We run a limb-fitting service that fits forearm amputees, owns the hands they wear and repairs them in its own workshops. We need a powered prosthetic hand, right side, with a wrist that bends, steered by the wearer's muscle signals.

1. It must go on the sockets we already fit: a standard 40 mm quick-disconnect wrist coupling with a four-pole coaxial plug that brings 7.4 V and two electrode signals. It may draw 15 W in a grip and 5 A at most.
2. All five digits must close round odd shapes, each stopping where it meets the object. The fingers must close fully within 1.5 s.
3. The thumb must move under power, through at least 85°, from beside the index finger to facing the fingers. The wearer must also be able to push it round by hand, and 40 N on its tip at the end of that swing must do no harm.
4. The index fingertip must press with 14 N in a pinch. Wearers pick up objects of 0.5 kg with thumb and fingertips.
5. Hooked round a 25 mm handle, the four fingers must carry 900 N together, and any one finger 314 N. Holding must draw no power.
6. The wrist must bend 30° each way and lock straight and at both ends. Unlocked and empty, the hand must come back to straight by itself, even when held level.
7. The palm, thumb aside, may be 90 mm wide and 60 mm thick. From the coupling's end to the longest fingertip the open hand may measure 265 mm. It may weigh 750 g.
8. It is worn all day under our glove, which keeps out water and dirt.
9. Our technicians must be able to change a broken finger with hand tools and leave the other fingers in place.
10. We need 200 a year. This is a premium product: function and repair come before price.

The designer's answer:

**What the handle does to a knuckle**

The hardest loads are held, not moved. A 25 mm handle in the crook of a finger lies 21.2 mm from the knuckle. There 314 N makes 314 × 0.0212 = 6.7 N m, and a quarter of 900 N makes 4.8 N m. Moving asks far less, so a small motor can move the finger if something else holds it.

**Where the motors go, and what holds**

| Choice | Taken | Rejected, and why |
|---|---|---|
| Drive of the digits | a gearmotor in each digit | one palm motor with cables: on a 7.5 mm lever, 6.7 N m pulls a cable with 890 N, and a broken finger opens the palm |
| Holding | self-locking worm, 25:1 | a free-running 25:1 stage: 6.7 / 25 = 0.27 N m comes back on a gearhead that bears 0.2 |
| Middle joint | tendon and return spring | a link bar: beside the motor's 10.2 mm bore a 12.6 mm segment leaves 1.2 mm a side, and in front of it a stiff bar can't bend round the knuckle's hub |
| Wrist lock | toothed bar | friction: 36 N m at 7.5 mm radius is 4.8 kN, or 32 kN of clamping at a friction of 0.15 |

**The knuckle drive**

The gearmotor, 10 mm across and 39.6 mm long, lies in the first segment. A pair of mitre gears turns its motion onto a worm square to the finger. The worm walks round a bronze wheel fixed in the knuckle block and takes the finger with it. The little finger and thumb swing use a motor 8 mm shorter.

- Speed: 7.4 V × 2,900 rpm/V / (64 × 25) = 13.4 rpm, or 80°/s. The 90° stroke takes 1.1 s.
- Torque: 0.054 N m × 25 × 0.38 = 0.5 N m rated. At the current limit the gearhead gives 0.15 N m, hence 1.4 N m. The index finger's limit is set for 0.17 N m, hence 1.6 N m.
- Locking: the lead angle is atan(0.6 / 7) = 4.9°, which locks above a friction of about 0.08.
- Worm thrust: 6.7 N m / 7.5 mm = 890 N, taken by a hardened roller behind the worm.
- Worm bush: its share of the tooth separation, 890 × tan 20° × 5.1 / 12 = 140 N, and 890 × 3.5 / 12 = 260 N of tilting add up to 400 N. On 3 × 3 mm that is 44 MPa, so I use plain bronze instead of a miniature ball bearing.

The wheel's tooth roots come to an estimated 330 MPa against a yield of 430.

**Force at the fingertip**

The middle joint turns 1.09 times as far as the knuckle, so a pad force loads the drive through both joints. In the index finger's pinch the levers are 55 mm to the knuckle and 40 mm to the middle joint: 1.6 / (0.055 + 1.09 × 0.040) = 16 N. With the finger open the knuckle lever grows to 83 mm and only 13 N remain.

The tendon is a spliced aramid loop with a lever of 3.6 to 5.5 mm. In a pinch it pulls with up to 16 × 40 / 3.6 = 178 N, against 650 N for each strand. Its eye lies round a pin and its other end is hitched on a roller, so no clamp can slip.

**A thumb that may be pushed**

The thumb has a finger's drive and stands on a frame that swings 95° between a bush below and a bracket above. A sixth gearmotor swings it through another worm. That worm would lock against the wearer's hand, so its wheel sits on a cone pressed by a disc spring. Cone and spring edge together slip at 500 N × 0.12 × (4.0 mm / sin 20° + 2.6 mm) = 0.86 N m. This lies above the drive's 0.52 N m peak and yields to about 14 N at the open thumb's pad, 61 mm out.

A lug on the frame stops the swing inside the bracket. There 40 N at the pad makes 2.4 N m, or 510 N on the lug at 4.7 mm radius.

**A wrist that yields and locks**

With the wrist straight, the hook load's line runs up to 29 mm in front of the hinge, so it bends the wrist with 900 × 0.029 = 26 N m. I size the lock for 36. Two springs wedge a hardened bar into one of three slots in the hinge barrel, 30° apart. A button at the front draws the bar out through a ramped slide; the slide's tail at the back locks it again.

Unlocked, four spring plungers stand against the rocker. Leaving the middle takes 2 × 31 N × 7 mm = 0.43 N m, against an estimated 0.32 N m from the hand's own weight.

**Pieces and processes at 200 a year**

Few shapes earn a mould at this number. The mitre gears do: twelve to a hand make 2,400 a year.

| Pieces | Material | Process and what it asks |
|---|---|---|
| Chassis, wrist plate, knuckle and thumb blocks, gear housings, thumb frame, bracket, platform, clamp plates, wrist adapter and base | aluminium 7075-T6 | milled, the adapter turned first; inside corners take a cutter's radius |
| Wrist rocker, lock bar, lock slide | stainless 420 | milled, hardened |
| Worms, wrist axles, plungers | stainless 420 | turned, hardened |
| Mitre gears | stainless 420 | metal injection moulded; teeth and D bore open along one line |
| Wrist ring, release button | stainless 303 | milled |
| Swing spindle, top pivot, anchor rollers | stainless 303 | turned |
| Worm wheels, bushes, bearing caps | phosphor bronze | turned; wheel teeth milled |
| Segments, forks, tips, covers, fairings | PA12 | powder printed; pin holes drilled |
| Tendon rollers; transport cap | acetal; HDPE | turned |
| Springs | spring steel, stainless 304 | coiled |
| Main board | FR4 | four layers, soldered by reflow |

The main bought parts are the gearmotors, coupling, coaxial socket, switch, swing bush, disc spring, pins and screws.

**Wires across moving joints**

Each digit has two motor leads. They leave the segment through a close eye, loop across the knuckle and are gripped by a silicone bush. From there a sleeve covers them to their own plug on the board or, for the thumb, to a grommet in the palm's wall. The supply wires cross the wrist on the hinge axis, where bending hardly moves them. There are no encoders: the controller senses a stall by current.

**Building and repairing**

Each digit is built and set on the bench. The wrist is stacked on the coupling; platform, chassis and rocker are screwed to the wrist plate, and the two axles are pressed in. Then come the board, the fingers and the covers.

To change a finger, the technician takes off the back cover (three screws), pulls one plug and undoes one M3 screw on the palm side. The thumb takes longer: the pin that holds its frame lies behind the chassis, whose screws can be reached only with the wrist taken off.

**Against the brief**

1. Coupling: 40 mm quick-disconnect with a four-pole socket for 7.4 V and 5 A, met. Supply: 15 W and 5 A are to be tested. Five digits closing at their rated 0.4 A draw 5 × 0.4 × 7.4 = 15 W, which leaves almost nothing for the electronics, so the closing limit must be set below 0.4 A. All motors at their limits together, three at 1 A, the index finger's at 1.13 A, one at 0.56 A and one at 0.39 A, would take 5.1 A and 38 W. So the controller must close the digits at that lower limit and then tighten them one by one, at 1.13 × 7.4 = 8.4 W or less, while the worms hold the rest; a firm grip then takes longer. The limits are in the firmware, with a 5 A fuse behind them. That fuse alone would let a stalled motor burn, so each motor also has its own resettable fuse on the board, its rating to be chosen by test.
2. Separate digits: each has its own motor, stopped by its own stall current, met. Closing takes 1.1 s at the no-load speed; with friction it is to be timed.
3. Thumb: 95° where 85° is asked, met. The slip torque rests on the assumed friction and is to be tested. In the 40 N push the bearing answers the lug's 510 N about 4 mm up. That would put 770 MPa into a 3 mm stub, where 303 yields near 240, so the top pivot's pressed stub is 5 mm thick and sees 170 MPa. The push is to be tested.
4. Pinch of 14 N: to be tested. With the other fingers' limit the index finger would press with just 14 N and leave no margin for friction in the tendon. Its own limit, 0.17 N m from the gearhead, gives 0.17 × 25 × 0.38 / 0.099 = 16 N in a pinch, but wears the gearhead faster. Its life at that torque must be shown before release; if it is too short, the finger needs a stronger gearhead. With the finger open it is 13 N. A 0.5 kg object needs a friction of 4.9 / (2 × 14) = 0.18, to be measured on the gloved fingertips. Lying on the open index tip alone it asks 4.9 × 0.127 = 0.62 N m, above the rated torque and below the peak.
5. 900 N and 314 N: to be tested with the wrist straight, above all the coupling, the wheel teeth, the knuckle blocks, the front chassis screw and the barrel's lands beside the lock slots (an estimated 900 MPa at 36 N m). The worm holds without power while its friction stays above 0.08; in grease and under shaking this is to be tested too. With the wrist locked 30° toward the palm, 900 N is missed: the load's line then runs about 78 mm from the hinge and asks 70 N m, twice what the lock is sized for. Barrel, bar, base and the screws from the coupling to the chassis must be made strong enough for 70 N m, which costs length and weight; their sizes are to be worked out, and the coupling tested at this load. The model below doesn't have this stronger wrist, which must be made before release.
6. Wrist: locks at 0 and ±30°, stops at ±33°, met. The return to straight is to be tested; an object in the hand will make the free wrist droop.
7. Size: 79 mm wide, 51 mm thick and 238 mm long, against 90, 60 and 265 mm, met. Mass: about 660 g, estimated from the parts' volumes. That is under 750 g, to be weighed. The stronger wrist lock has 27 mm and about 90 g to grow into.
8. Glove: its fit is to be tested, and it is the only seal. A torn one lets dirt into the worms, so it must be replaced at once and the worms cleaned. All-day wear isn't shown yet: the life of worms and tendons and the motors' heat under the glove are to be found in an endurance run.
9. Finger change: met for the four fingers; for the thumb the wrist and chassis must come off.
10. Price: not costed.

design.py (build123d, millimetres) builds the pieces and their assembly, and ends with product, the parts list, where each made piece names the folder of its shop programs. Its other words: bodies: what moves as one, the first standing still; joins: how the copies of a body hold; joints: a tree, each at 0 in the pose drawn; stops: copies that meet at the end of a range; couples: gears, screws, belts and cables; followers: pushed along until they touch; springs: their two ends; cables: drawn only; order: each copy with the way it comes from, and how far; show: about six seconds of the product at work; stands: false if it is held, hung or bolted down; mounted: what a wall, door or bench holds; part_of: the larger machine; yearly: how many are made in a year; spec: the ratings, loads, sizes and flows of such a product; drives: what moves each axis; tools: tool points with their payload; harnesses: wires and cables with their ends, holds and runs, cut to length; tolerances: datums, sizes and fits that matter, by piece. Part 1 of 4:

FILE: design.py
"""Myoelectric right hand: five worm-driven digits, a powered thumb swing, a lockable flex wrist and a quick-disconnect coupling."""

import functools
import math
from bisect import bisect
from itertools import accumulate

from build123d import *


# ---------------------------------------------------------------- sizes
# A digit's own frame: origin on the knuckle axis, x across, y toward the back, z along the digit.

# Worm stage, 25:1, lead angle 4.9 degrees: it locks itself. The wheel is throated, so two teeth always bear, on 5.4 to 8.3 mm of line, in MoS2 grease.
# The hardened thread is thinner than the bronze tooth, which gives both the same strength
MODULE, TEETH, PRESSURE, BACKLASH, ROOT_PLAY, ROOT_W = 0.6, 25, 20, 0.06, 0.1, 0.4
SECTOR_GAPS = range(-10, 2)  # of a knuckle's wheel, counted from the back of the hand
WORM_D, WHEEL_W, SWING_WHEEL_W = 7, 4.5, 4
LEAD = math.pi * MODULE
HELIX = math.degrees(math.atan(MODULE / WORM_D))
WHEEL_R = MODULE * TEETH / 2
WHEEL_TIP, WHEEL_RIM, THROAT_R = WHEEL_R + MODULE, 8.3, 3
CENTRES = WHEEL_R + WORM_D / 2
WORM_OD, WORM_ROOT, WORM_HALF, WORM_GROOVE, WORM_COLLAR = WORM_D + 2 * MODULE, 5.5, 3.8, 0.7, 4
JOURNAL = 5.2  # from the worm's middle to its collar's face and to the cap
WORM_BEARING, BEARING_FLOAT = (3, 8, 3), 0.1  # bore, outside, width of the worm's bronze bush; a finger's static limit puts 400 N on it, 45 MPa
THRUST_PAD, END_PLAY = (2.5, 3), 0.05  # the worm's end bears on a hardened roller's face in a grip, its nose on the cap's floor in opening
CAP_D, CAP_L, FINE = 9, 2.6, 0.5  # M9 x 0.5
CAP_KEY, CAP_KEY_HOLE = 3.3, (1, 0.8)  # the pin spanner's holes
NOSE_BOSS, NOSE_SEAT, NOSE_CHAMFER = (5, 1), 2.5, 0.6  # the cap is the plain bearing of the worm's nose
NOSE = JOURNAL + CAP_L

# Mitre gears and gearmotor
BEVEL_MODULE, BEVEL_TEETH, BEVEL_PRESSURE, BEVEL_OD, BEVEL_BACK, BEVEL_FRONT = 0.5, 12, 20, 6.7, 5, 1.9
BEVEL_ROOM, BEVEL_SHORT = 7, 1.7  # bore round the worm's gear; both bores end this far short of the apex
SHAFT_D, SHAFT_FLAT, SHAFT_IN = 2, 0.8, 2.8
SHIM_D, SHIM_BORE, SHIM_T = 5, 2.1, 0.2  # a greased shim, picked to fill the gap, takes the mitre gear's thrust to the gearhead's nose
MOTOR_Y, MOTOR_D, MOTOR_NOSE_D, MOTOR_NOSE_L = 13.5, 10, 8, 1.8
MOTOR_L, SHORT_MOTOR_L = 39.6, 31.6
MOTOR_RISE = 7  # from the apex to the gearhead's face
MOTOR_Z = MOTOR_RISE - CENTRES
TAG_Y, TAG_H, TAG_PITCH, TAG_ROOM, MOTOR_EDGE = 1.2, 1.1, 1.4, (3.2, 2.2), 0.4
TAG_CIRCLE = 4.4  # the gearmotor is screwed home with its tags at any angle, so their pocket is round

# Knuckle
OPEN, TRAVEL, POSE, OVERRUN = 10, 90, 20, 2  # degrees from the forearm's line; the stops lie OVERRUN past the range
PIVOT_D, PIVOT_BUSH_D, PIVOT_BUSH_L, PIVOT_FLANGE = 2.5, 3.5, 1.6, (4.8, 0.4)
RUN, TIGHT, SNUG = 0.03, 0.02, 0.05  # play of a reamed running fit; interference of a pin in metal, and in nylon
WHEEL_SCREW_R, WHEEL_SCREW_TOOTH, WHEEL_SCREW_X = 5.2, -9, 6.5  # the shoulder screw that keeps the wheel from turning lies under this tooth
PIN_POSITION = 0.01  # tolerance zone of the holes for the pivot pin and that screw
WHEEL_SCREW_D, WHEEL_SCREW_L, WHEEL_SCREW_THREAD, WHEEL_SCREW_HEAD, WHEEL_SCREW_SPOT = 2.5, 10, (2, 3), (4.5, 2, 1.5), 4.8
BLOCK_W, BLOCK_FRONT, BLOCK_FLAT, BLOCK_SIDE, BLOCK_BACK, BLOCK_H = 15, -10, 5.5, -7.2, 6, 25.5
LEDGE, FACET_Z = (-6, -1), -12.5
EAR_R, EAR_W, HEAD_Z, SLOT_W, SLOT_Z = 4.6, 8.4, -6.5, WHEEL_W + 0.1, -10
POCKET_W, POCKET_Y, POCKET_Z, CHEEK_Y, SHOULDER_Y = 12.5, -7, -19.6, 2, -1.5
CHEEK_TOP = -4.4  # the pocket's cheeks carry the head, and keep their full depth up to the housing's lugs
TENON_W, TENON_D, TENON_L, TENON_Y, TENON_R = 8, 7, 7.5, -1, 2.2
MORTISE_L, SEAT_H, SEAT_SCREW_Z, SEAT_SCREW_Y = 7.8, 9, -29.6, -8.6
HOUSING_W, HOUSING_BACK, HOUSING_FLOOR, HOUSING_HEEL, HOUSING_EDGE = 12, 19.5, -16.5, 10, 5
LUG_R, JAW_R, LUG_GAP, LUG_ROOM, NOSE_ROUND = 3, 8.5, 8.6, 3.2, -4
HEEL = (-3.8, -4.7)  # between these y the lugs' heels land flat on the ledge of a closed digit
TOWER_Y, TOWER_TOP = (5.4, 8.5), 9.2
CLAMP_W, CLAMP_Y, CLAMP_Z = 13, (0.8, 2.5), (5, 9.8)
CLAMP_SCREW_X, CLAMP_SCREW_Z, CLAMP_SINK = 4.2, 7.4, 0.8
LEAD_BUSH_BORE, LEAD_BUSH_D, LEAD_BUSH_L, LEAD_BUSH_RIM = 1.8, 2.5, 2.2, (3.2, 0.3)  # a silicone bush grips a digit's leads by their sleeve
BLOCK_EYE, BLOCK_EYE_Z = (5.3, 3.8), POCKET_Z - LEAD_BUSH_L  # its place in the block's foot
ARCH_R, ARCH_TOP = 4, 6.1  # the clamp plate and the wall behind it arch over the wheel

# Tendon: an endless spliced loop of pre-stretched aramid braid, 650 N a strand. A whipped eye lies round a pin in the wheel's horn,
# and the other end is cow-hitched on the anchor roller, so nothing can slip. 16 N on the pad pulls the loop with 115 to 180 N
TENDON_D, TENDON_PIN_L, HORN_R, HORN_REACH, HORN_ANGLE, HORN_FOOT = 0.8, 4, 1.7, 5.8, 43, 2.7
DRUM_W, DRUM_FLOOR = 2, [(9, 3.6), (3.7, 2.1, 1.6), (1.3, 4.45, 3.2), (-4, 4.45)]  # its round-bottomed groove dips under the pin and rises over the hub
WAY_W, WAY_FLOOR = 2.6, ((4.9, 12), 6.3)  # the tendon flies free over this floor: y and z at the root, y at the white roller

# First segment and middle joint
TUBE_BACK, TUBE_FRONT, TUBE_W, FLANGE_W = 19.8, (3.7, 5.1), 12.6, 15  # the front tapers from the flange to the white roller
JOINT_Y, JOINT_Z, SHORT_JOINT_Z = 12, 42.5, 36.5
JOINT_D, JOINT_L, ANCHOR_D, ANCHOR_L = 2.5, 15, 2, 14  # the joint's pin, and the anchor roller's
COUPLING, JOINT_POSE, HANDLE_Z = 1.09, 8, 21.2
TONGUE_W, TONGUE_R, LOBE_R, GROOVE_W = 10.8, 3.1, 6.2, 3.6
ROOT_STEPS = [(7, 0.4), (9.5, 0.15)]  # end and height of the two rings round a finger's root
HOLLOW = (-1.8, -6.1, 2.1)  # corner and radius of the tongue's hollow for the anchor's bosses, from the middle joint
LEAD_GROOVE, LEAD_GROOVE_W = (3.1, 8.7), 1.6
LEAD_EYE, LEAD_EYE_D, LEAD_EYE_LEAN = (6.4, 4.1, 6), 1.3, 0.15  # the leads are drawn through a close eye in the flange, which takes their strain
FORK_W, FORK_R, FORK_FLARE, FORK_END, SPIGOT_D, SPIGOT_Y, SPIGOT_END = 15.2, 4.7, 12, 8.5, 8, 0.6, 18
SPIGOT_NOSE = (7, 23.5)  # diameter and end of the spigot's taper, which carries the spring's pin
PLAY = 0.25  # a side, between printed pieces that move
PIN_D, KNURL_L = 1.5, 1.4
ROLLER_D, ROLLER_L, ROLLER_Y, ROLLER_BACK, ROLLER_BORE, ROLLER_EARS = 3.2, 4.6, 5.3, 9, 1.6, 8.4
THIMBLE_D, THIMBLE_L, THIMBLE_BED, THIMBLE_BORE, THIMBLE_RIM, ANCHOR_SPAN, ANCHOR_BOSS = 2.9, 7.1, 3.2, 2.1, (4, 0.4), 7.6, 3.6
ANCHOR, SPRING_POST, SPRING_ANCHOR = (-3.5, 4.3), (3.2, 3.5), (1.6, 21)  # y, z from the middle joint; the tendon keeps a lever of 3.6 to 5.5 mm
TIP_PINS, TIP_SPOT = [(-1.4, 11.5), (-1.4, 16)], (3, 0.3)
SPRING_OD, SPRING_WIRE, SPRING_COILS, SPRING_FREE = 3, 0.4, 30, 16.6  # 1 N on the open finger, 4 N in a fist
# Sections: z, half width, front, back
TIP_ROWS = [(FORK_END, 5.8, -5.2, 6.5), (14, 5.5, -4.8, 5.9), (20, 5.3, -4.9, 5.7), (25, 5.3, -6, 5.2), (28, 5.3, -7.1, 4.3)]
TIP_END_ROWS = [(27.5, 4.7, -6.3, 3.9), (33, 4.6, -8.3, 0.8), (38, 4.4, -11.3, -2.2), (46, 4.2, -16, -7.2)]
PAD, SHORT_PAD, PAD_ANGLE, PAD_EDGE = (-8.3, 40), (-5.4, 35.3), 58, 0.7

# Knuckle axes in the hand: the row is stepped and arched
PITCH, LITTLE_X = 19, -31
FINGERS = ["little", "ring", "middle", "index"]
KNUCKLE = {name: (LITTLE_X + k * PITCH, y, z) for k, (name, y, z) in enumerate(zip(FINGERS, (-7, -5.5, -2.5, -3.5), (142, 146.5, 152.5, 151.5)))}

# Thumb: its frame's origin lies on the swing axis, y points out toward the thumb
SWING_X, SWING_Y, SWING_POSE, SWING_RANGE = 14, -15, 4, (-1, 94)
THUMB_OUT, THUMB_Z, THUMB_OPEN, THUMB_TRAVEL, THUMB_POSE = 21, 96, -37, 60, 27
THUMB_JOINT_Z, THUMB_BEND, THUMB_DOME, THUMB_FLAT, THUMB_BLOCK_W = 41, 20, 6.3, 5.6, 2 * WHEEL_SCREW_X
THUMB_TIP_PINS = [(0, 11.5), (0, 15.5)]
FOOT_Y, FOOT_Z, FOOT_SCREWS, THUMB_SLOT = 2, (90.5, 102), {93.3: 7.5, 98.5: 6}, -8.6  # screws: z and length of thread
FRAME_R, FRAME_FRONT, FRAME_Z, FRAME_SINK = 6.5, 4.5, (70.3, 106), -3.4
CROSS_PIN_Z, PIN_WAY, FAIRING_SCREW_Y, FAIRING_SCREW_Z = 74, 3, -7.7, 82
FRAME_LEAD_X, FRAME_LEAD_Y, FRAME_LEAD_Z = -4.3, (0.8, 0.8 + LEAD_BUSH_L), 87.5  # the hole for the bush of the thumb's leads
LEAD_POCKET_X, LEAD_POCKET_Z = -2.6, (83, 89.7)
FAIRING_WALL, SLEEVE_R, BULB_SCREW = 1.2, 8.3, (7, 0)
# Sections of the frame's fairing and of the cup in its front: z, half width, back, front, widest line, fullness of back and front
SLEEVE_ROWS = [(FRAME_Z[0] + 0.1, 8.5, -8.1, 10, 1, 2, 2.3), (72.5, 9, -SLEEVE_R, 14.5, 3, 2, 2.2), (77, 9.9, -SLEEVE_R, 22, 7, 2.1, 2.3), (82, 10.8, -SLEEVE_R, 29, 11, 2.2, 2.6),
               (88, 11.1, -SLEEVE_R, 33, 13, 2.3, 2.8), (93, 10.8, -SLEEVE_R, 31, 12, 2.3, 2.7), (97, 9.8, -SLEEVE_R, 18, 6, 2.2, 2.4), (101, 8.9, -SLEEVE_R, 8.5, 1, 2, 2.4),
               (104, 8.7, -SLEEVE_R, 7.8, 0.5, 2, 2.5), (FRAME_Z[1], 8.4, -8, 7.4, 0.5, 2, 2.6)]
CUP_ROWS = [(73.2, 5, 6, 17, 11, 2, 2), (75, 7.2, 3, 20, 11, 2.2, 2.3), (78, 8.6, 0, 24, 11, 2.3, 2.4), (82, 9.5, -3, 28, 12, 2.3, 2.7), (88, 9.8, -4, 32, 13, 2.3, 2.9),
            (93, 9.5, -3, 30, 13, 2.3, 2.8), (98, 7.8, 0, 24, 11, 2.3, 2.6), (102, 6, 2, 16, 9, 2.2, 2.4)]
WING_EDGE = [(12.5, 70), (12.5, 73.5, 1), (8, 73.5, 2), (19.5, 91.5, 4.5), (1.5, 93, 5), (2.5, 102.8, 2.5), (14, 102.8)]  # y, z: the cup's lip, the wing, and the window round the thumb's block
DIMPLES, DIMPLE_SIZE, DIMPLE_DEEP = [(7.5, 80), (4, 87), (11.5, 87.5)], (2.4, 3), 0.35
SWING_Z = 63  # the swing worm's axis
# Slip clutch: an ISO 4035 M5 nut sets the disc spring to 500 N; the wheel slips on its cone at about 0.85 N m, well over the drive's stall,
# so the thumb can also be swung by hand
CLUTCH_D, DISC_H, NUT_H, SPINDLE_LOW, SPINDLE_TOP = 5, 0.69, 2.5, 54, 77.5
CONE_D, CONE_H, CONE_ANGLE = 8.8, 2.3, 20
BRACKET_Z, BRACKET_W, BRACKET_SCREWS, TOP_PIVOT_D, TOP_JOURNAL_D, TOP_COLLAR_D, TOP_PIVOT_IN = (108, 112.5), 13, 3.5, 5, 4.5, 7, 3.3
STOP_W, STOP_H, STOP_R, STOP_ANGLE, STOP_SPAN, STOP_SLOT = 2, 4, 4.7, 20, 36, (2.3, 2.3)  # the curved lug that stops the swing, and its slot's width and depth
BRACKET_MARK, BRACKET_HOLE = (8.5, SWING_Y - 3), (1.6, 3)  # the blind hole in the bracket's front

# Wrist
CAP_OD, CAP_BORE, CAP_H, CAP_FLOOR = (41, 42.6), 39.2, 13.4, 1.2
CAP_BEAD, CAP_BEAD_Z = 38.85, 6.5  # snaps behind the cage's rim with about 50 N
CAGE_D, HUB_D, BALLS, BALL_D, BALL_Z = 39, 30, 20, 4, 9  # quick-disconnect wrist of the Otto Bock pattern
HUB_PILOT, HUB_SCREWS, SOCKET_D, SOCKET_TOP = 14, [(-12.5, 0), (12.5, 0), (0, -11)], 11, 15.3
HUB_GRIP, BASE_THREAD, BASE_SINK = 3.5, 7, 1.6
ADAPTER_D, ADAPTER_Z, ADAPTER_ROOM, NOTCH_D, NOTCH_TOP, NOTCHES = 39.5, (14.3, 28), 22, 42.5, 17.3, 6
RING_D, RING_TOP, BASE_TOP, BASE_CHAMFER = 40.5, 31.3, 35.6, 1.5
BASE_SCREWS = [(s * x, y) for x, y in ((4.8, -10.2), (5.3, 14.2)) for s in (-1, 1)]
BASE_BEVEL = (14.8, 30)  # start and slope of the bevel at the back, on which the rocker stops
DOWEL_X, DOWEL_D, DOWEL_L, DOWEL_IN, DOWEL_OUT = 16.7, 2, 10, 4.5, 2.6  # two dowels line up adapter, ring and base
HINGE_Z, LOCK_ANGLE, FLEX = 40.2, 30, 33
AXLE_D, AXLE_HEAD = 5, (7, 2.5)
AXLE_SEAT, AXLE_PULLER = (4.5, 5.8), (3, 3)  # an axle is pressed in up to its shoulder, and drawn by the thread in its head
BARREL_R, BARREL_W, WEB_R, WRIST_LUG_X, WRIST_LUG_R = 7.5, 14, 4.3, (9.1, 12.6), 4
TROUGH_W, TROUGH_L, TROUGH_CORNER = BARREL_W + 3, 12.4, 1.6  # the round corners of the barrel's trough lie beyond the barrel's ends
ROCKER_D, ROCKER_Z, FLUTES, BARREL_SLOT = 39, 44.7, 18, 13
ROCKER_SCREWS = [(x, y) for x in (-6, 6) for y in (-13.3, 13.3)]
BUTTON_W, BUTTON_T, BUTTON_Z, BUTTON_SCREW_X, BUTTON_FLOOR = 21, 4.2, (22, 33.3), 5.5, 1.3
BUTTON_LAND, BUTTON_SLOPE = 1, 30
SLIDE_Z, SLIDE_TRAVEL, FLAT_Y, TAIL_W, TAIL_END = (25.5, 29.5), 4, 15.3, 5, 20.5
# Wrist lock: springs wedge the bar's two teeth into one of three hardened slots in the barrel, and the slide's ramps draw it down by its wings.
# The flanks lock themselves; 36 N m puts 500 MPa on them and 900 MPa of bending in the barrel's lands
SLOT_MOUTH, SLOT_FLANK, SLOT_FLOOR_R, SLOT_ROOT, TOOTH_TIP_R = 1.9, 8, 5.5, 0.76, 6.35
BAR_W, BAR_T, BAR_CORNER, BAR_LOW, BAR_DROP, BAR_FLOOR, BAR_HOLE = 13.8, 6.4, 1.7, 25.2, 1.5, 23.5, 4.8
BAR_WINGS, BAR_GUIDE = 18, (17, 11.4)  # across the wings; the spigot under the base that guides the bar
SLIDE_W, SLIDE_BACK, SLIDE_WINDOW, RAMP, RAMP_FLOOR, TAKE_UP = 18.3, 7.6, (-16.7, 5.5), 30, 2, 0.25
BAR_SPRING_X, BAR_SPRING_BORE, BAR_SPRING_IN, BAR_SPRING = 4.7, 3.2, 5.5, (3, 0.35, 8, 10.5)  # outside, wire, coils, free length
DETENT, DIMPLE_D = (0, 12), 1.3
# Centring: four plungers stand against the rocker, each held on its collar by 31 N, so the free wrist leaves the middle only above 0.43 N m
STEM_X, STEM_Y = 13, 7
CENTRING = [(x, y) for x in (-STEM_X, STEM_X) for y in (-STEM_Y, STEM_Y)]
STEM_D, STEM_DOME, STEM_TRAVEL, STEM_BOSS = 3.5, 3, 4.3, (6.2, 0.9)
STEM_COLLAR, COIL_BORE, COIL = (6, 1), 6.8, (6.5, 1, 8, 20)  # the spring's outside, wire, coils, free length
NICKEL = 0.03  # what the plating takes from a hole in the base
LEAD_WAY = 4.4  # width of the supply wires' way through the wrist

# Palm
PLATE_D, PLATE_AT, PLATE_Z = 50, (1.5, -0.5), (47.3, 51)
PALM_Z, PLATFORM_TOP, SWING_BOX_TOP, SWING_COVER_TOP = PLATE_Z[1], 58, 68.6, 69.9
PLATFORM_X, PLATFORM_Y, PLATFORM_R = (5.4, 31.5), (-26, 2), 13.5
CHASSIS_SCREWS, PLATFORM_SCREWS = [(-11, 8), (11, 8), (-11, -3.5)], [(0, -10), (18, -4.5)]
PLATFORM_NOTCH, PLATFORM_THREAD = 6.5, 5.2
CORNER_NICK, TAB_Z = 1.5, (112.3, 120.6)  # the step in the platform's front corner; the palm cover's tabs
WEB_Y, RAIL_Y, RIB_X, TOE_X, FOOT_TOP = (2.5, 5.5), -7.5, (-13.5, -8.5), (-15, -6.5), 59
BOARD_Y, BOARD_T, BOARD_SCREWS = 8, 1.2, [(-19, 73.5), (-22.5, 98), (17.5, 100)]
BOARD_OUTLINE = [(-22.5, 70), (18.5, 70), (18.5, 84), (14, 84), (14, 96.5), (21, 96.5), (21, 110), (-25.5, 110), (-25.5, 86), (-22.5, 76)]
SOCKETS = {"little": ("J2", -17.9, 106.7), "ring": ("J3", -11.7, 106.7), "swing": ("J4", -5.5, 106.7), "middle": ("J5", 0.7, 106.7), "index": ("J6", 6.9, 106.7),
           "thumb": ("J7", 10.7, 89)}  # reference, x, z
WALL, SEAM_Y, THUMB_SIDE_Y = 1.4, -9, -0.8
PALM_EDGE = [(5, PALM_Z - 1), (5, 67), (3.7, 70), (3.7, 82, 15), (-1, 96, 15), (-1.4, 108), (-0.7, 117)]  # x, z: the palm cover's edge beside the thumb
PALM_SCREW, PALM_POST_Y, PALM_POST_T, PALM_POST_TOP = (0, 82), -16.5, 5, 85
BACK_SCREWS = [(21, 116, 13), (-30, 109.5, 9.5), (-1, 55, 19.7)]  # x, z, and y of the post's end
SWING_COVER_SCREW, SWING_POST_TOP = (26, -13), 66.6
WELL_R, WELL_ANGLE, WELL_BEND, WELL_TOP = 10.9, 51, 8, 116.7  # the wall behind the thumb: from the swing axis to its slanted part, that part's angle, its bend and its top
GROMMET_X, GROMMET_Z, GROMMET = 18.5, 77, (1.8, 3, 5, 0.8)  # for the thumb's leads in that wall: bore, groove, rims and their thickness
SWITCH_AT, SWITCH_TURN, SWITCH_SIZE, SWITCH_TRAVEL = (-15.8, -18.7, 64.5), -26, (12, 6, 7.4), 2.5
SWITCH_LEDGE, SWITCH_ARM, SWITCH_BARB = 0.8, 5, (0.4, 1.6)  # two barbed arms hold the switch behind a ledge
# Sections of the palm: z, x0, x1, front, back, widest line, fullness of front and back
PALM_ROWS = [(PALM_Z, -24.2, 25.2, -25, 23.5, -0.5, 2.1, 2), (58, -25.6, 24.6, -24, 22.5, -2, 2.4, 2.1), (68, -28.3, 25, -23, 21.5, -4, 2.7, 2.3),
             (78, -31.2, 26.3, -21.6, 21, -6, 3, 2.5), (90, -34.6, 28.8, -19.5, 21, -8, 3.4, 2.7), (102, -38.7, 32, -17.2, 20.8, -8.5, 4, 2.9),
             (110, -40.9, 34.3, -15.6, 20.4, -8.5, 4.5, 3), (122, -41.5, 36.4, -14.2, 19.2, -8.5, 4.5, 3.4), (134, -41.5, 37.4, -14, 17, -8.5, 4.5, 3.8),
             (146, -41, 37.2, -14, 13.8, -8.5, 4.5, 3.8), (159, -40.9, 36, -14, 9.5, -8.5, 4.5, 3.6)]
HOOD_R, HOOD_Y, HOOD_SWEEP, HOOD_Z, HOOD_TOP = 9.7, 23.5, 36, -1.5, 6

# Ball plunger of the wrist lock, and bush, clutch spring and cross pin of the thumb swing
BALL_PLUNGER_D = 3  # thread, M
BALL_PLUNGER_L = 7  # body length, without the nose
BALL_PLUNGER_NOSE = 1.5  # ball diameter
BALL_PLUNGER_S = 0.4  # stroke; the nose stands out as far
BALL_PLUNGER_SLOT = 0.4  # screwdriver slot's width; 0 with a hexagon socket
BALL_PLUNGER_HEX = 0  # hexagon socket across flats; 0 with a slot
BALL_PLUNGER_DEEP = 0.5  # depth of the slot or socket
SINTERED_BUSH_BORE = 4  # shaft diameter
SINTERED_BUSH_OD = 8  # outside diameter
SINTERED_BUSH_L = 8  # length in all, flange included
SINTERED_BUSH_FLANGE = 12  # flange diameter
SINTERED_BUSH_T = 2  # flange thickness
SINTERED_BUSH_CH = 0.2  # chamfers
DISC_SPRING_OD = 12  # outside
DISC_SPRING_ID = 5.2  # inside
DISC_SPRING_T = 0.6  # thickness
DISC_SPRING_L0 = 0.95  # height, unloaded
DISC_SPRING_H0 = 0.35  # height of the cone, travel to flat
SPRING_PIN_D = 1.5  # nominal diameter: that of the drilled hole
SPRING_PIN_L = 8  # length
SPRING_PIN_WALL = 0.3  # wall thickness
SPRING_PIN_CHAMFER = 0.35  # length of the tapered ends
SPRING_PIN_SLOT = 0.18  # slot width, fitted
BUSH = (SINTERED_BUSH_BORE, SINTERED_BUSH_OD, SINTERED_BUSH_L)

CUT, KEEP = Mode.SUBTRACT, Mode.INTERSECT
X, Y, Z = Vector(1, 0, 0), Vector(0, 1, 0), Vector(0, 0, 1)
SIDES = (-1, 1)
CLEAR = {1.6: 1.8, 2: 2.4, 2.5: 2.9, 3: 3.4}  # ISO 273
COARSE = {1.6: 0.35, 2: 0.4, 2.5: 0.45, 3: 0.5, 5: 0.8}
THREAD_L = 6  # of blind threads
COUNTERBORE = {1.6: 3.4, 2.5: 5, 3: 6.2}
SINK_D = 6.8  # for ISO 10642 M3


# ---------------------------------------------------------------- features
def polar(r, degrees, about=(0, 0)):
    return about[0] + r * math.cos(math.radians(degrees)), about[1] + r * math.sin(math.radians(degrees))


def turned(at, degrees):
    return polar(math.hypot(*at), math.degrees(math.atan2(at[1], at[0])) + degrees)


def across(y):
    """The sketch plane at y with x to the right and z up; it extrudes toward the palm."""
    return Plane.XZ.offset(-y)


def figure(*corners):
    """A face with these corners; a third number rounds the corner."""
    points, ends, edges = [Vector(c[0], c[1]) for c in corners], [], []
    for k, (p, c) in enumerate(zip(points, corners)):
        a, b = (points[k - 1] - p).normalized(), (points[(k + 1) % len(points)] - p).normalized()
        if len(c) > 2:
            half = math.acos(a.dot(b)) / 2
            reach = c[2] / math.tan(half)
            ends.append((p + a * reach, p + (a + b).normalized() * c[2] * (1 / math.sin(half) - 1), p + b * reach))
        else:
            ends.append((p,))
    for here, after in zip(ends, ends[1:] + ends[:1]):
        if len(here) > 1:
            edges.append(Edge.make_three_point_arc(*here))
        if (after[0] - here[-1]).length > 1e-6:
            edges.append(Edge.make_line(here[-1], after[0]))
    return Face(Wire(edges))


def outline(*corners, mode=Mode.ADD):
    add(figure(*corners), mode=mode)


def window(a, b, radius=0, mode=Mode.ADD):
    """A rectangle in the sketch between two pairs of limits."""
    outline(*[(u, v, radius) if radius else (u, v) for u, v in ((a[0], b[0]), (a[1], b[0]), (a[1], b[1]), (a[0], b[1]))], mode=mode)


def both(width, middle=0):
    return middle - width / 2, middle + width / 2


def slab(xs, ys, zs, mode=Mode.ADD):
    add(Solid.make_box(*(abs(b - a) for a, b in (xs, ys, zs)), Plane((min(xs), min(ys), min(zs)))), mode=mode)


def bore(at, along, steps, mode=CUT):
    """A stepped round feature from a point along a direction: (diameter, depth) in turn."""
    corners = [(0, steps[0][1]), *[(d / 2, z) for d, z in steps if d], (0, steps[-1][1])]
    add(Plane(Vector(at), z_dir=along) * Solid.revolve(Plane.XZ * figure(*corners), 360, Axis.Z), mode=mode)


def hole(at, along, d, depth, lead=0):
    bore(at, along, [(d + 2 * lead, 0), (d, lead), (d, depth)] if lead else [(d, 0), (d, depth)])


def boss(at, along, d, length):
    bore(at, along, [(d, 0), (d, length)], Mode.ADD)


def cross_hole(y, z, d, width=40, lead=0):
    half = width / 2
    bore((0, y, z), X, [(d + 2 * lead, -half), (d, lead - half), (d, half - lead), (d + 2 * lead, half)] if lead else [(d, -half), (d, half)])


def pin_holes(holes):
    for _, y, z, d in holes:
        cross_hole(y, z, d)


def tapped(at, along, d, depth):
    """A blind thread, with the tap drill two pitches deeper."""
    core, end = d - COARSE[d], depth + 2 * COARSE[d]
    bore(at, along, [(d, 0), (d, depth), (core, depth), (core, end), (0, end + 0.18 * core)])


def reamed(at, along, d, depth):
    """A blind seat with a lead-in, drilled 0.6 deeper than it is reamed."""
    core = d - 0.2
    bore(at, along, [(d + 0.6, 0), (d, 0.3), (d, depth), (core, depth), (core, depth + 0.6), (0, depth + 0.6 + 0.2 * core)])


def countersunk(at, along, depth, below=0):
    bore(at, along, [(SINK_D, -0.1), (SINK_D, below), (CLEAR[3], below + (SINK_D - CLEAR[3]) / 2), (CLEAR[3], depth)])


def section(z, x0, x1, y0, y1, mid, front, back):
    """A closed curve at height z; fullness 2 is an ellipse, 6 nearly a rectangle."""
    x, half, edges = (x0 + x1) / 2, (x1 - x0) / 2, []
    for high, power in ((y1 - mid, back), (y0 - mid, front)):
        turns = [k * math.pi / 400 for k in range(401)]
        fine = [Vector(x + half * math.copysign(abs(math.cos(t)) ** (2 / power), math.cos(t)), mid + high * round(math.sin(t), 9) ** (2 / power), z) for t in turns]
        run = [0, *accumulate((b - a).length for a, b in zip(fine, fine[1:]))]
        spots = [(bisect(run, s := run[-1] * k / 14) - 1, s) for k in range(1, 14)]
        points = [fine[0], *(fine[i] + (fine[i + 1] - fine[i]) * ((s - run[i]) / (run[i + 1] - run[i])) for i, s in spots), fine[-1]]
        ways = [Vector(0, way * high, 0).normalized() * (run[-1] / 14) for way in (1, -1)]
        edges.append(Edge.make_spline(points, ways, parameters=list(range(15)), scale=False))
    return Wire(edges)


def body(rows, count=24):
    """A smooth solid along z through the rows, lofted at even steps so that it doesn't bulge between them."""
    steps = [math.hypot(b[0] - a[0], max(abs(v - u) for u, v in zip(a[1:5], b[1:5]))) for a, b in zip(rows, rows[1:])]
    rates = [[(v - u) / h for u, v in zip(a, b)] for a, b, h in zip(rows, rows[1:], steps)]
    slopes = [rates[0], *([2 * p * q / (p + q) if p * q > 0 else 0 for p, q in zip(a, b)] for a, b in zip(rates, rates[1:])), rates[-1]]
    wires = []
    for i in range(count):
        s, k = i * sum(steps) / (count - 1), 0
        while k < len(steps) - 1 and s > steps[k]:
            s, k = s - steps[k], k + 1
        t, h = s / steps[k], steps[k]
        wires.append(section(*[(1 + 2 * t) * (1 - t) ** 2 * a + t * (1 - t) ** 2 * h * p + t * t * (3 - 2 * t) * b + t * t * (t - 1) * h * q
                               for a, b, p, q in zip(rows[k], rows[k + 1], slopes[k], slopes[k + 1])]))
    return Solid.make_loft(wires)


def limb(rows, count=24):
    """A symmetric body from rows of z, half width, front, back and, if not round, widest line and the two fullnesses."""
    return body([(z, -half, half, y0, y1, *(rest or ((y0 + y1) / 2, 2.1, 2.1))) for z, half, y0, y1, *rest in rows], count)


def tooth_gap(module, teeth, pressure, backlash, top):
    """Half the gap between two involute teeth from the root to the radius top, as (radius, degrees from the gap's middle)."""
    pitch, alpha = module * teeth / 2, math.radians(pressure)
    base, root = pitch * math.cos(alpha), pitch - 1.25 * module
    half = math.pi * module / 4 + backlash / 2

    def angle(r):
        roll = math.acos(min(base / r, 1))
        return math.degrees(half / pitch - math.tan(alpha) + alpha + math.tan(roll) - roll)

    return [(r, angle(r)) for r in (root, max(base, root + module / 4), pitch, top)]


def wheel_root(z):
    """The root's radius, z from the wheel's middle plane."""
    return CENTRES - math.sqrt((WORM_OD / 2 + ROOT_PLAY) ** 2 - z ** 2)


def wheel_flank(r, z, side):
    """A point at the radius r on a flank of the gap on +x: the worm's thread, rolled through the gap, reaches so far."""
    def reach(turn):
        depth = CENTRES - r * math.cos(turn)
        half = (LEAD - WORM_GROOVE + BACKLASH) / 2 - (math.hypot(depth, z) - WORM_ROOT / 2) * math.tan(math.radians(PRESSURE))
        return turn + (half + side * LEAD * math.atan2(z, depth) / math.tau - r * math.sin(turn)) / WHEEL_R

    slot = (ROOT_W / 2 + side * z * MODULE / WORM_D) / r
    return Vector(*polar(r, side * math.degrees(max(slot, *(reach(math.acos(wheel_root(z) / r) * k / 50) for k in range(-50, 51))))), z)


def wheel_blank(width):
    with BuildSketch(Plane.XZ) as profile:
        window((0, WHEEL_RIM), both(width))
        with Locations((WHEEL_TIP + THROAT_R, 0)):
            Circle(THROAT_R, mode=CUT)
    revolve(profile.sketch, Axis.Z)


def wheel_teeth(width, gaps):
    """A tooth lies on +x."""
    sections = []
    for z in (k * (width + 0.1) / 6 for k in range(-3, 4)):
        root = wheel_root(z)
        a, b = ([wheel_flank(root + (WHEEL_RIM + 0.1 - root) * k / 6, z, s) for k in range(7)] for s in SIDES)
        sections.append(Wire([Edge.make_line(a[0], b[0]), Edge.make_line(b[-1], a[-1]), *(Edge.make_spline(flank, parameters=list(range(7))) for flank in (a, b))]))
    with Locations([Rot(0, 0, (k + 0.5) * 360 / TEETH) for k in gaps]):
        add(Solid.make_loft(sections), mode=CUT)


def drive_bores(middle, toward, seat):
    """The worm's stepped bore and, square to it, the gearmotor's thread and seat."""
    (_, outside, width), (pad, pad_l), mouth, floor = WORM_BEARING, THRUST_PAD, NOSE + JOURNAL, NOSE + MOTOR_Y - BEVEL_SHORT
    bore(Vector(middle) - toward * NOSE, toward,
         [(CAP_D, 0), (CAP_D, CAP_L + 1), (CAP_D - FINE, CAP_L + 1), (CAP_D - FINE, mouth - 0.25), (outside, mouth - 0.1), (outside, mouth + width + BEARING_FLOAT),
          (BEVEL_ROOM, mouth + width + BEARING_FLOAT), (BEVEL_ROOM, floor), (pad + SNUG, floor), (pad + SNUG, floor + pad_l)])
    bore(Vector(middle) + toward * MOTOR_Y + Z * MOTOR_RISE, -Z,
         [(MOTOR_D + 0.65, -seat), (MOTOR_D + 0.05, 0.3 - seat), (MOTOR_D + 0.05, 0), (MOTOR_NOSE_D, 0), (MOTOR_NOSE_D, MOTOR_NOSE_L + 1),
          (MOTOR_NOSE_D - FINE, MOTOR_NOSE_L + 1), (MOTOR_NOSE_D - FINE, MOTOR_RISE - BEVEL_SHORT)])


# ---------------------------------------------------------------- drive, the same in all six axes
NOSE_FLOOR = NOSE_BOSS[1] - NOSE_SEAT
WORM_ENDS = (NOSE_FLOOR - JOURNAL + END_PLAY, MOTOR_Y - BEVEL_BACK, MOTOR_Y - BEVEL_SHORT)  # nose, the gear's shoulder, end
WHEEL_SCREW = polar(WHEEL_SCREW_R, WHEEL_SCREW_TOOTH * 360 / TEETH)
WHEEL_HOLES = [((0, 0), PIVOT_D + 0.01), (WHEEL_SCREW, WHEEL_SCREW_D + 0.01)]
WHEEL_HUB, HORN = EAR_R - 0.1, polar(HORN_REACH, HORN_ANGLE)


def make_worm():
    (nose, seat, end), collar, shaft, journal = WORM_ENDS, WORM_COLLAR / 2, SHAFT_D / 2, (WORM_BEARING[0] - RUN) / 2
    with BuildPart() as worm:
        with BuildSketch(Plane.XZ):
            outline((0, nose), (journal - NOSE_CHAMFER, nose), (journal, nose + NOSE_CHAMFER), (journal, -WORM_HALF), (WORM_OD / 2, -WORM_HALF),
                    (WORM_OD / 2, WORM_HALF), (collar, WORM_HALF), (collar, JOURNAL), (journal, JOURNAL), (journal, seat - 0.2), (journal - 0.2, seat), (shaft, seat),
                    (shaft, end - 0.2), (shaft - 0.2, end), (0, end))
        revolve(axis=Axis.Z)
        over = WORM_OD / 2 + 0.1
        flare = WORM_GROOVE / 2 + (over - WORM_ROOT / 2) * math.tan(math.radians(PRESSURE))
        groove = Plane.XZ * figure((WORM_ROOT / 2, -WORM_GROOVE / 2), (over, -flare), (over, flare), (WORM_ROOT / 2, WORM_GROOVE / 2))
        turn = sweep(groove, Edge.make_helix(LEAD, LEAD, WORM_D / 2), is_frenet=True, mode=Mode.PRIVATE)
        for k in range(-3, 3):
            add(Pos(0, 0, k * LEAD) * turn, mode=CUT)
        slab((SHAFT_FLAT, 2), both(4), (seat, end), CUT)  # flat that drives from the mitre gear
    return worm.part


def make_mitre_gear():
    """Apex at the origin, back toward +z, a gap on +x."""
    cone = BEVEL_MODULE * BEVEL_TEETH / math.sqrt(2)
    tip = math.tan(math.pi / 4 + math.atan(BEVEL_MODULE / cone))
    with BuildPart() as gear:
        with BuildSketch(Plane.XZ):
            outline((0, BEVEL_FRONT), (BEVEL_FRONT * tip, BEVEL_FRONT), (BEVEL_OD / 2, BEVEL_OD / 2 / tip), (BEVEL_OD / 2, BEVEL_BACK), (0, BEVEL_BACK))
        revolve(axis=Axis.Z)
        back_cone = Plane((0, 0, cone * math.sqrt(2)), x_dir=(1, 0, -1), z_dir=(1, 0, 1))
        a, b = ([polar(r, s * t) for r, t in tooth_gap(BEVEL_MODULE, BEVEL_TEETH * math.sqrt(2), BEVEL_PRESSURE, 0.05, cone + 1.2 * BEVEL_MODULE)] for s in SIDES)
        gap = back_cone * Face(Wire([Edge.make_three_point_arc(a[3], a[2], a[1]), Edge.make_line(a[1], a[0]), Edge.make_line(a[0], b[0]),
                                     Edge.make_line(b[0], b[1]), Edge.make_three_point_arc(*b[1:]), Edge.make_line(b[3], a[3])]))
        cutter = loft([scale(gap, f, about=(0, 0, 0), mode=Mode.PRIVATE).face() for f in (0.45, 1.45)], ruled=True, mode=Mode.PRIVATE)
        with PolarLocations(0, BEVEL_TEETH):
            add(cutter, mode=CUT)
        with BuildSketch():  # D bore, with room for retaining compound
            Circle(SHAFT_D / 2 + 0.02)
            window((SHAFT_FLAT + 0.02, 2), both(4), mode=CUT)
        extrude(amount=BEVEL_BACK, mode=CUT)
    return gear.part


def sector():
    """Trims a wheel to the block's side view and the tendon's horn, and pierces it: x toward the back of the hand, y along it."""
    low, back = -WHEEL_W / 2, HORN[0] + HORN_R
    lean = (math.acos((WHEEL_HUB - HORN_R) / HORN_REACH) + math.radians(HORN_ANGLE)) / 2
    side = figure((10, HORN_FOOT), (back, HORN_FOOT, 1.1), (back, HORN[1] + HORN_R * math.tan(lean), HORN_R), (-WHEEL_HUB, WHEEL_HUB / math.tan(lean), WHEEL_HUB),
                  (-WHEEL_HUB, LEDGE[1], 1), LEDGE, (BLOCK_FRONT, FACET_Z), (10, FACET_Z))
    add(Pos(0, 0, low) * Solid.extrude(side, Z * WHEEL_W), mode=KEEP)
    for at, d in WHEEL_HOLES:
        bore((*at, low), Z, [(d + 0.4, 0), (d, 0.2), (d, WHEEL_W - 0.2), (d + 0.4, WHEEL_W)])
    hole((*HORN, -low), -Z, PIN_D, WHEEL_W, 0.1)


def make_knuckle_wheel():
    with BuildPart() as wheel:
        wheel_blank(WHEEL_W)
        wheel_teeth(WHEEL_W, SECTOR_GAPS)
        sector()
        groove = Pos(0, 0, -DRUM_W / 2) * Solid.extrude(figure(*DRUM_FLOOR, (DRUM_FLOOR[-1][0], 9), (DRUM_FLOOR[0][0], 9)), Z * DRUM_W)
        add(groove.fillet(DRUM_W / 2 - 0.01, groove.edges().filter_by(Plane.XY)), mode=CUT)
    return wheel.part


def cone_d(height):
    """The clutch cone's diameter, so far above the wheel's underside."""
    return CONE_D - 2 * height * math.tan(math.radians(CONE_ANGLE))


def make_swing_wheel():
    with BuildPart() as wheel:
        wheel_blank(SWING_WHEEL_W)
        wheel_teeth(SWING_WHEEL_W, range(TEETH))
        Hole((CLUTCH_D + 0.1) / 2)
        bore((0, 0, -SWING_WHEEL_W / 2), Z, [(cone_d(height), height) for height in (0, CONE_H + 0.3)])
    return wheel.part


def make_worm_bush():
    """It goes in with the worm, and is pushed home in retaining compound"""
    inside, outside, width = WORM_BEARING
    with BuildPart() as bush:
        bore((0, 0, 0), Z, [(outside - RUN, 0), (outside - RUN, width - 0.3), (outside - RUN - 0.6, width)], Mode.ADD)
        Hole(inside / 2)
    return bush.part


def make_bearing_cap():
    r, seat, hub, top = CAP_D / 2, WORM_BEARING[0] / 2, NOSE_BOSS[0] / 2, NOSE_BOSS[1]
    with BuildPart() as cap:
        with BuildSketch(Plane.XZ):
            outline((0, -CAP_L), (r - 0.3, -CAP_L), (r, 0.3 - CAP_L), (r, -0.3), (r - 0.3, 0), (hub, 0), (hub, top), (seat + 0.2, top), (seat, top - 0.2),
                    (seat, NOSE_FLOOR + 0.5), (seat - 0.1, NOSE_FLOOR + 0.5), (seat - 0.1, NOSE_FLOOR), (0, NOSE_FLOOR))
        revolve(axis=Axis.Z)
        for s in SIDES:
            hole((s * CAP_KEY, 0, -CAP_L), Z, *CAP_KEY_HOLE)
    return cap.part


def make_gear_housing():
    top = -2 * CENTRES - HOUSING_FLOOR
    with BuildPart() as housing:
        with BuildSketch(Plane.YZ):
            outline((-NOSE, HOUSING_FLOOR), (HOUSING_BACK, HOUSING_FLOOR, HOUSING_HEEL), (HOUSING_BACK, LUG_R), (-NOSE, LUG_R))
        extrude(amount=HOUSING_W / 2, both=True)
        fillet([e for e in housing.edges() if abs(e.center().X) > 1 and e.center().Y > 0 and e.center().Z < 0], HOUSING_EDGE)
        with BuildSketch(Plane.YZ):  # jaw round the block's head
            Circle(JAW_R)
            window((-NOSE - 1, 0), (top, TOWER_TOP))
            window((0, JAW_R + 1), (-LUG_R, TOWER_TOP), mode=CUT)
            Circle(LUG_R, mode=CUT)
            window((0, JAW_R - 0.1), (-LUG_R - 3.2, -LUG_R), 1.6)
        extrude(amount=HOUSING_W, both=True, mode=CUT)
        with BuildSketch(across(NOSE_ROUND)):  # the nose is round on top too
            window(both(20), (-CENTRES, -4))
            window(both(HOUSING_W), (HOUSING_FLOOR, top), HOUSING_EDGE, CUT)
        extrude(amount=NOSE, mode=CUT)
        with BuildSketch(Plane.YZ) as heel:  # the closing stop
            root, toe = (turned((y, LEDGE[1]), -OPEN - TRAVEL - OVERRUN) for y in (0, HEEL[1]))
            Circle(LUG_R)
            outline(root, (3.5, 0), (3.5, LUG_R), (1.2, toe[1]), toe)
            fillet(heel.vertices().sort_by_distance((0, LUG_R))[0], 1.35)
        extrude(amount=HOUSING_W / 2, both=True)
        slab(both(HOUSING_W), TOWER_Y, (LUG_R, TOWER_TOP))  # towers for the clamp screws
        slab(both(LUG_GAP), (-LUG_R, TOWER_Y[0]), (-LUG_R - 0.5, TOWER_TOP), CUT)
        slab(both(WHEEL_W + 0.4), (0, MOTOR_Y), (MOTOR_Z, TOWER_TOP), CUT)
        drive_bores((0, 0, -CENTRES), Y, LUG_R - MOTOR_Z)
        cross_hole(0, 0, PIVOT_BUSH_D, HOUSING_W, 0.3)
        cross_hole(*BULB_SCREW, 1.6)
        for s in SIDES:
            hole((s * CLAMP_SCREW_X, TOWER_Y[0], CLAMP_SCREW_Z), Y, 1.6, 5)
    return housing.part


def block_section(back=BLOCK_BACK):
    """The knuckle block and its seat, seen along the finger."""
    half = BLOCK_W / 2
    side = [(BLOCK_FLAT / 2, BLOCK_FRONT, 3), (half, BLOCK_SIDE, 2), (half, back, 2)]
    return figure(*side, *[(-x, *rest) for x, *rest in side[::-1]])


def knuckle_head(lean, travel, cheeks=False):
    """In a block whose wheel leans so far: the rooms for the housing's lugs, the ledge that stops their heels, and the holes for pivot and wheel screw."""
    for s in SIDES:
        with BuildSketch(Plane.YZ.offset(s * EAR_W / 2)) as room:
            Circle(LUG_ROOM)
            outline(*[turned(at, lean + travel - TRAVEL) for at in ((-8, LEDGE[1]), (HEEL[0], LEDGE[1]), (-2.2, -2.2), (7, 0), (7, 7), (-8, 7))])
            outline(*[turned(at, lean) for at in ((-2, -2), (SHOULDER_Y, -LUG_ROOM), (SHOULDER_Y, HEAD_Z - 2.5), (7, HEAD_Z - 2.5), (7, 7), (0, 7))])
            if cheeks:
                outline((SHOULDER_Y, -LUG_ROOM), (SHOULDER_Y, POCKET_Z), (CHEEK_Y, POCKET_Z), (CHEEK_Y, CHEEK_TOP, 1), (0, CHEEK_TOP, 2), mode=CUT)
        extrude(room.sketch, BLOCK_W, X * s, mode=CUT)
    cross_hole(0, 0, PIVOT_D - TIGHT, EAR_W, 0.2)
    head = (WHEEL_SCREW_X, *turned(WHEEL_SCREW, lean))
    hole(head, X, WHEEL_SCREW_SPOT, 2)
    reamed(head, -X, WHEEL_SCREW_D, WHEEL_SCREW_L + 0.1)
    hole(head, -X, WHEEL_SCREW_THREAD[0], BLOCK_W)


def make_knuckle_block():
    with BuildPart() as block:
        with BuildSketch(Plane.XY.offset(-BLOCK_H)):
            add(block_section())
        extrude(amount=BLOCK_H + EAR_R + 1)
        with BuildSketch(Plane.YZ):
            outline((-11, -BLOCK_H), (7, -BLOCK_H), (7, POCKET_Z), (CHEEK_Y, POCKET_Z), (CHEEK_Y, HEAD_Z), (EAR_R, HEAD_Z, 2.5), (EAR_R, EAR_R, EAR_R),
                    (-EAR_R, EAR_R, EAR_R), (-EAR_R, LEDGE[1], 1), LEDGE, (2 * BLOCK_FRONT - LEDGE[0], 2 * FACET_Z - LEDGE[1]))
        extrude(amount=BLOCK_W, both=True, mode=KEEP)
        with BuildSketch(across(BLOCK_BACK)):  # pocket in which the housing's nose swings
            window(both(POCKET_W), (POCKET_Z, HEAD_Z), 2.1)
        extrude(amount=BLOCK_BACK - POCKET_Y, mode=CUT)
        with BuildSketch(across(BLOCK_BACK)):  # slot for the wheel
            window(both(SLOT_W), (SLOT_Z, 10), 1.6)
        extrude(amount=20, mode=CUT)
        knuckle_head(0, TRAVEL, cheeks=True)
        hole((*BLOCK_EYE, -BLOCK_H), Z, LEAD_BUSH_D, BLOCK_H + POCKET_Z + 2)
        with BuildSketch(Plane((*BLOCK_EYE, -BLOCK_H))):  # the leads leave under their hole
            window((-1.8, 5), (-1.8, 5), 1.8)
        extrude(amount=BLOCK_H + BLOCK_EYE_Z, mode=CUT)
        with BuildSketch(Plane.XY.offset(-BLOCK_H)):
            window(both(TENON_W - 0.1), both(TENON_D, TENON_Y), TENON_R)
        extrude(amount=-TENON_L)
        chamfer(block.edges().group_by(Axis.Z)[0], 0.4)
        hole((0, BLOCK_BACK, SEAT_SCREW_Z), -Y, 3, 20)
    return block.part


# ---------------------------------------------------------------- fingers
JOINT_HOLE, PIN_HOLE = JOINT_D - SNUG, PIN_D - SNUG
TIP_HOLES = [(x, *pin, PIN_HOLE) for x, pin in zip((5, 4.8), TIP_PINS)]  # mouth (x, y, z) and diameter
FORK_HOLES = [(FORK_W / 2, 0, 0, JOINT_HOLE), (7, *ANCHOR, ANCHOR_D - SNUG), *[(3.6, *pin, PIN_HOLE) for pin in (*TIP_PINS, SPRING_ANCHOR)]]


def lead_way(side):
    """The motor leads' tunnel from the groove along the motor to the flange's side; a finger's groove lies beside the tendon, the thumb's in the middle"""
    groove, bend = ((*LEAD_GROOVE, 12.5), (3.9, 7.3, 10.2)) if side > 0 else ((0, 7.95, 10.6), (-2.2, 7.2, 9.7))
    return [Vector(groove), Vector(bend), Vector(side * 6.6, 4.4, 9.6)]


def lead_eye(side):
    """The eye's middle, and its way toward the knuckle."""
    return Vector(side * LEAD_EYE[0], *LEAD_EYE[1:]), (X * side * LEAD_EYE_LEAN - Z).normalized()

def segment_root(motor_end, side):
    """What a first segment has inside: motor bore, pockets for the towers and the motor's tags, room for the wheel, and the leads' way"""
    d, end, (tag_w, tag_h), way = MOTOR_D + 0.2, motor_end + 0.25, TAG_ROOM, lead_way(side)
    bore((0, MOTOR_Y, 0), Z, [(d + 0.6, LUG_R), (d, LUG_R + 0.3), (d, end - MOTOR_EDGE), (d - 2 * MOTOR_EDGE, end)])
    slab(both(HOUSING_W + 0.3), (TOWER_Y[0], TOWER_Y[1] + 0.3), (0, TOWER_TOP + 0.3), CUT)
    slab(both(HOUSING_W + 0.3), (TOWER_Y[1], TOWER_Y[1] + 1.4), (0, LUG_R + 0.8), CUT)  # clears the cutter's radius at the towers' feet
    slab(both(8), (TOWER_Y[0], MOTOR_Y), (0, TOWER_TOP + 0.3), CUT)
    slab(both(20), (0, TOWER_Y[0] + 0.1), (0, CLAMP_Z[0] + 0.1), CUT)
    with BuildSketch(across(MOTOR_Y)) as arch:
        with Locations((0, ARCH_TOP - ARCH_R)):
            Circle(ARCH_R)
    extrude(arch.sketch, MOTOR_Y, mode=CUT)
    slab((side * 6.25, side * 10), (0, 5.2), (ROOT_STEPS[0][0], CLAMP_SCREW_Z + 3.1), CUT)
    bore(*lead_eye(side), [(LEAD_EYE_D, -3.4), (LEAD_EYE_D, 1.2)])
    for a, b, wide in zip(way, way[1:], (1.7, 2)):
        hole(a - (b - a).normalized() * 0.6, b - a, wide, (b - a).length + 1.2)
    with BuildSketch(Plane.XY.offset(TOWER_TOP)) as groove:
        window(both(LEAD_GROOVE_W, way[0].X), (way[0].Y - LEAD_GROOVE_W / 2, MOTOR_Y), 0.7)
    extrude(groove.sketch, end - TOWER_TOP, mode=CUT)
    with BuildSketch(Plane.XY.offset(motor_end)) as pocket:
        window(both(tag_w), (way[0].Y - LEAD_GROOVE_W / 2, MOTOR_Y), 0.8)
        with Locations((0, MOTOR_Y)):
            Circle(TAG_CIRCLE / 2)
    extrude(pocket.sketch, tag_h, mode=CUT)
    for s in SIDES:
        hole((s * CLAMP_SCREW_X, 0, CLAMP_SCREW_Z), Y, CLEAR[1.6], 10.6)


def segment_pins(joint):
    """Middle joint, spring hook and roller."""
    return [(TONGUE_W / 2, JOINT_Y, joint, JOINT_D + 0.1), (TONGUE_W / 2, JOINT_Y + SPRING_POST[0], joint + SPRING_POST[1], PIN_HOLE),
            (ROLLER_EARS / 2, ROLLER_Y, joint - ROLLER_BACK, PIN_HOLE)]


def first_segment(joint, motor):
    half, (low, high), roller, (start, end) = TUBE_W / 2, TUBE_FRONT, joint - ROLLER_BACK, WAY_FLOOR
    with BuildPart() as segment:
        add(limb([(LUG_R, FLANGE_W / 2, 1.8, TUBE_BACK + 0.2, 9, 6, 2.5), (11, FLANGE_W / 2, 1.8, TUBE_BACK + 0.1, 9, 6, 2.5), (12.2, 7, 3, TUBE_BACK, 10.5, 3.4, 2.4),
                  (13.5, 6.5, low, TUBE_BACK, 12, 2.4, 2.2), (17, half, low + 0.25, TUBE_BACK, 13, 2.1, 2.1), (roller, half + 0.15, high, TUBE_BACK, 13, 2.9, 2.3),
                  (joint + 7, half + 0.15, high + 1, TUBE_BACK, 13, 3.2, 2.6)], 30))
        for top, proud in ROOT_STEPS:
            add(limb([(z, FLANGE_W / 2 + proud, 1.8 - proud, TUBE_BACK + 0.2 + proud, 9, 6, 2.5) for z in (LUG_R, top)], 2))
        slab(both(20), (0, CLAMP_Y[1]), (0, 14), CUT)
        side_view = Plane((0, JOINT_Y, joint), x_dir=Y, z_dir=X)
        with BuildSketch(side_view):  # the tongue: a lobe for the spring's pin, a hollow for the tendon's
            outline((-12, HOLLOW[1] - 1.5), HOLLOW, (HOLLOW[0], 0), (LOBE_R, 0), (TUBE_BACK - JOINT_Y + 0.4, -8), (12, -8), (12, 9), (-12, 9))
            Circle(TONGUE_R, mode=CUT)
            outline((-1, -1), (LOBE_R, -1), (LOBE_R, 0), (4.7, 5.5, 2), (0.5, 4.6), (-1, 2.7), mode=CUT)
        extrude(amount=10, both=True, mode=CUT)
        reach = FORK_R + 0.35
        for s in SIDES:  # recesses for the fork's cheeks, which leave the tube's full wall over the motor's bore
            with BuildSketch(side_view.offset(s * TONGUE_W / 2)):
                outline(polar(12, 186 + FORK_FLARE, (0.7, -reach)), (0.7, -reach), (8, -reach, reach), (8, 9), (-12, 9))
            extrude(amount=s * half, mode=CUT)
        with BuildSketch(Plane.YZ):  # ears of the white roller
            with Locations((ROLLER_Y, roller)):
                Circle(2)
            window((ROLLER_Y, 8.6), both(4, roller))
        extrude(amount=ROLLER_EARS / 2, both=True)
        segment_root(MOTOR_Z + motor, 1)
        with BuildSketch(Plane.YZ):  # the tendon's way
            outline((3.6, 0), (3.6, ARCH_TOP), (*start, 10), (end, roller), (MOTOR_Y, roller), (MOTOR_Y, 0))
        extrude(amount=WAY_W / 2, both=True, mode=CUT)
        with BuildSketch(Plane.XY.offset(MOTOR_Z + motor)):  # the leads cross the motor's end to their groove
            SlotArc(Edge.make_line((0, MOTOR_Y - 2.5), LEAD_GROOVE), LEAD_GROOVE_W + 0.2)
        extrude(amount=TAG_H, mode=CUT)
        slab(both(ROLLER_L + 0.4), (0, 9.6), (roller - 2.1, joint - 5), CUT)
        slab(both(GROOVE_W), (0, 24), (joint - 3, joint + 9), CUT)
        slab(both(GROOVE_W), (0, JOINT_Y - 1), (joint - 7, joint), CUT)
        pin_holes(segment_pins(joint))
    return segment.part


def make_finger_segment():
    return first_segment(JOINT_Z, MOTOR_L)


def make_little_segment():
    return first_segment(SHORT_JOINT_Z, SHORT_MOTOR_L)


def make_clamp_plate():
    half, (low, high) = CLAMP_W / 2, CLAMP_Z
    with BuildPart() as plate:
        with BuildSketch(across(CLAMP_Y[1])):
            window((-half, half), (low, high), 2)
            with Locations((0, high + 4.3)):
                Circle(5, mode=CUT)
            with Locations((0, ARCH_TOP - ARCH_R)):
                Circle(ARCH_R, mode=CUT)
        extrude(amount=CLAMP_Y[1] - CLAMP_Y[0])
        with Locations(across(CLAMP_Y[0])), Locations([(s * CLAMP_SCREW_X, CLAMP_SCREW_Z) for s in SIDES]):
            CounterBoreHole(CLEAR[1.6] / 2, COUNTERBORE[1.6] / 2, CLAMP_SINK)
    return plate.part


def make_finger_fork():
    """Two round cheeks, a bridge and the spigot that carries the tip."""
    half, (nose, end) = FORK_W / 2, SPIGOT_NOSE
    with BuildPart() as fork:
        add(limb([(-6.5, half - 0.3, -6.4, 8, 0.5, 4, 3.8), (0, half, -6.4, 7.8, 0.5, 6, 3.8), (4.5, half - 0.1, -6.1, 7.3, 0.6, 6, 3.9), (FORK_END, 6.4, -5.3, 6.6, 0.6, 2.6, 2.5)], 12))
        with BuildSketch(Plane.YZ):
            heel = (-FORK_R * math.tan(math.radians(45 - FORK_FLARE / 2)), -FORK_R)
            outline((*heel, FORK_R), (7.4, -FORK_R, FORK_R + 0.5), (9, 12), polar(17, 90 + FORK_FLARE, heel))
        extrude(amount=FORK_W, both=True, mode=KEEP)
        bore((0, SPIGOT_Y, 0), Z, [(SPIGOT_D, FORK_END - 1), (SPIGOT_D, SPIGOT_END), (nose, end)], Mode.ADD)
        with BuildSketch(Plane.YZ):
            outline((-10, -8), (10, -8), (10, 4.6), (5.6, 4.6), (4, 6.4), (-10, 6.4))
        extrude(amount=TONGUE_W / 2 + PLAY, both=True, mode=CUT)
        for s in SIDES:  # bosses that carry the anchor pin close to its roller
            with BuildSketch(Plane.YZ.offset(s * ANCHOR_SPAN / 2)):
                with Locations(ANCHOR):
                    Circle(ANCHOR_BOSS / 2)
                outline(polar(ANCHOR_BOSS / 2, 0, ANCHOR), (-1, 6.6), (-3.4, 6.6), polar(ANCHOR_BOSS / 2, 150, ANCHOR))
            extrude(amount=s * ((TONGUE_W - ANCHOR_SPAN) / 2 + PLAY))
        cross_hole(*ANCHOR, THIMBLE_D + 2 * (TENDON_D + PLAY), THIMBLE_BED + 2 * THIMBLE_RIM[1] + 4 * PLAY)  # room for the tendon's hitch
        slab(both(GROOVE_W - 0.2), (-0.1, 10), (0, end), CUT)  # the spring's slot
        pin_holes(FORK_HOLES)
    return fork.part


def pin_spots(pins, rows):
    """What a shallow spot round each end of a tip's pins takes away."""
    with BuildPart(mode=Mode.PRIVATE) as spots:
        with BuildSketch(Plane.YZ), Locations(pins):
            Circle(TIP_SPOT[0] / 2)
        extrude(amount=10, both=True)
        add(limb([(z, half - TIP_SPOT[1], *rest) for z, half, *rest in rows], 12), mode=CUT)
    return spots.part
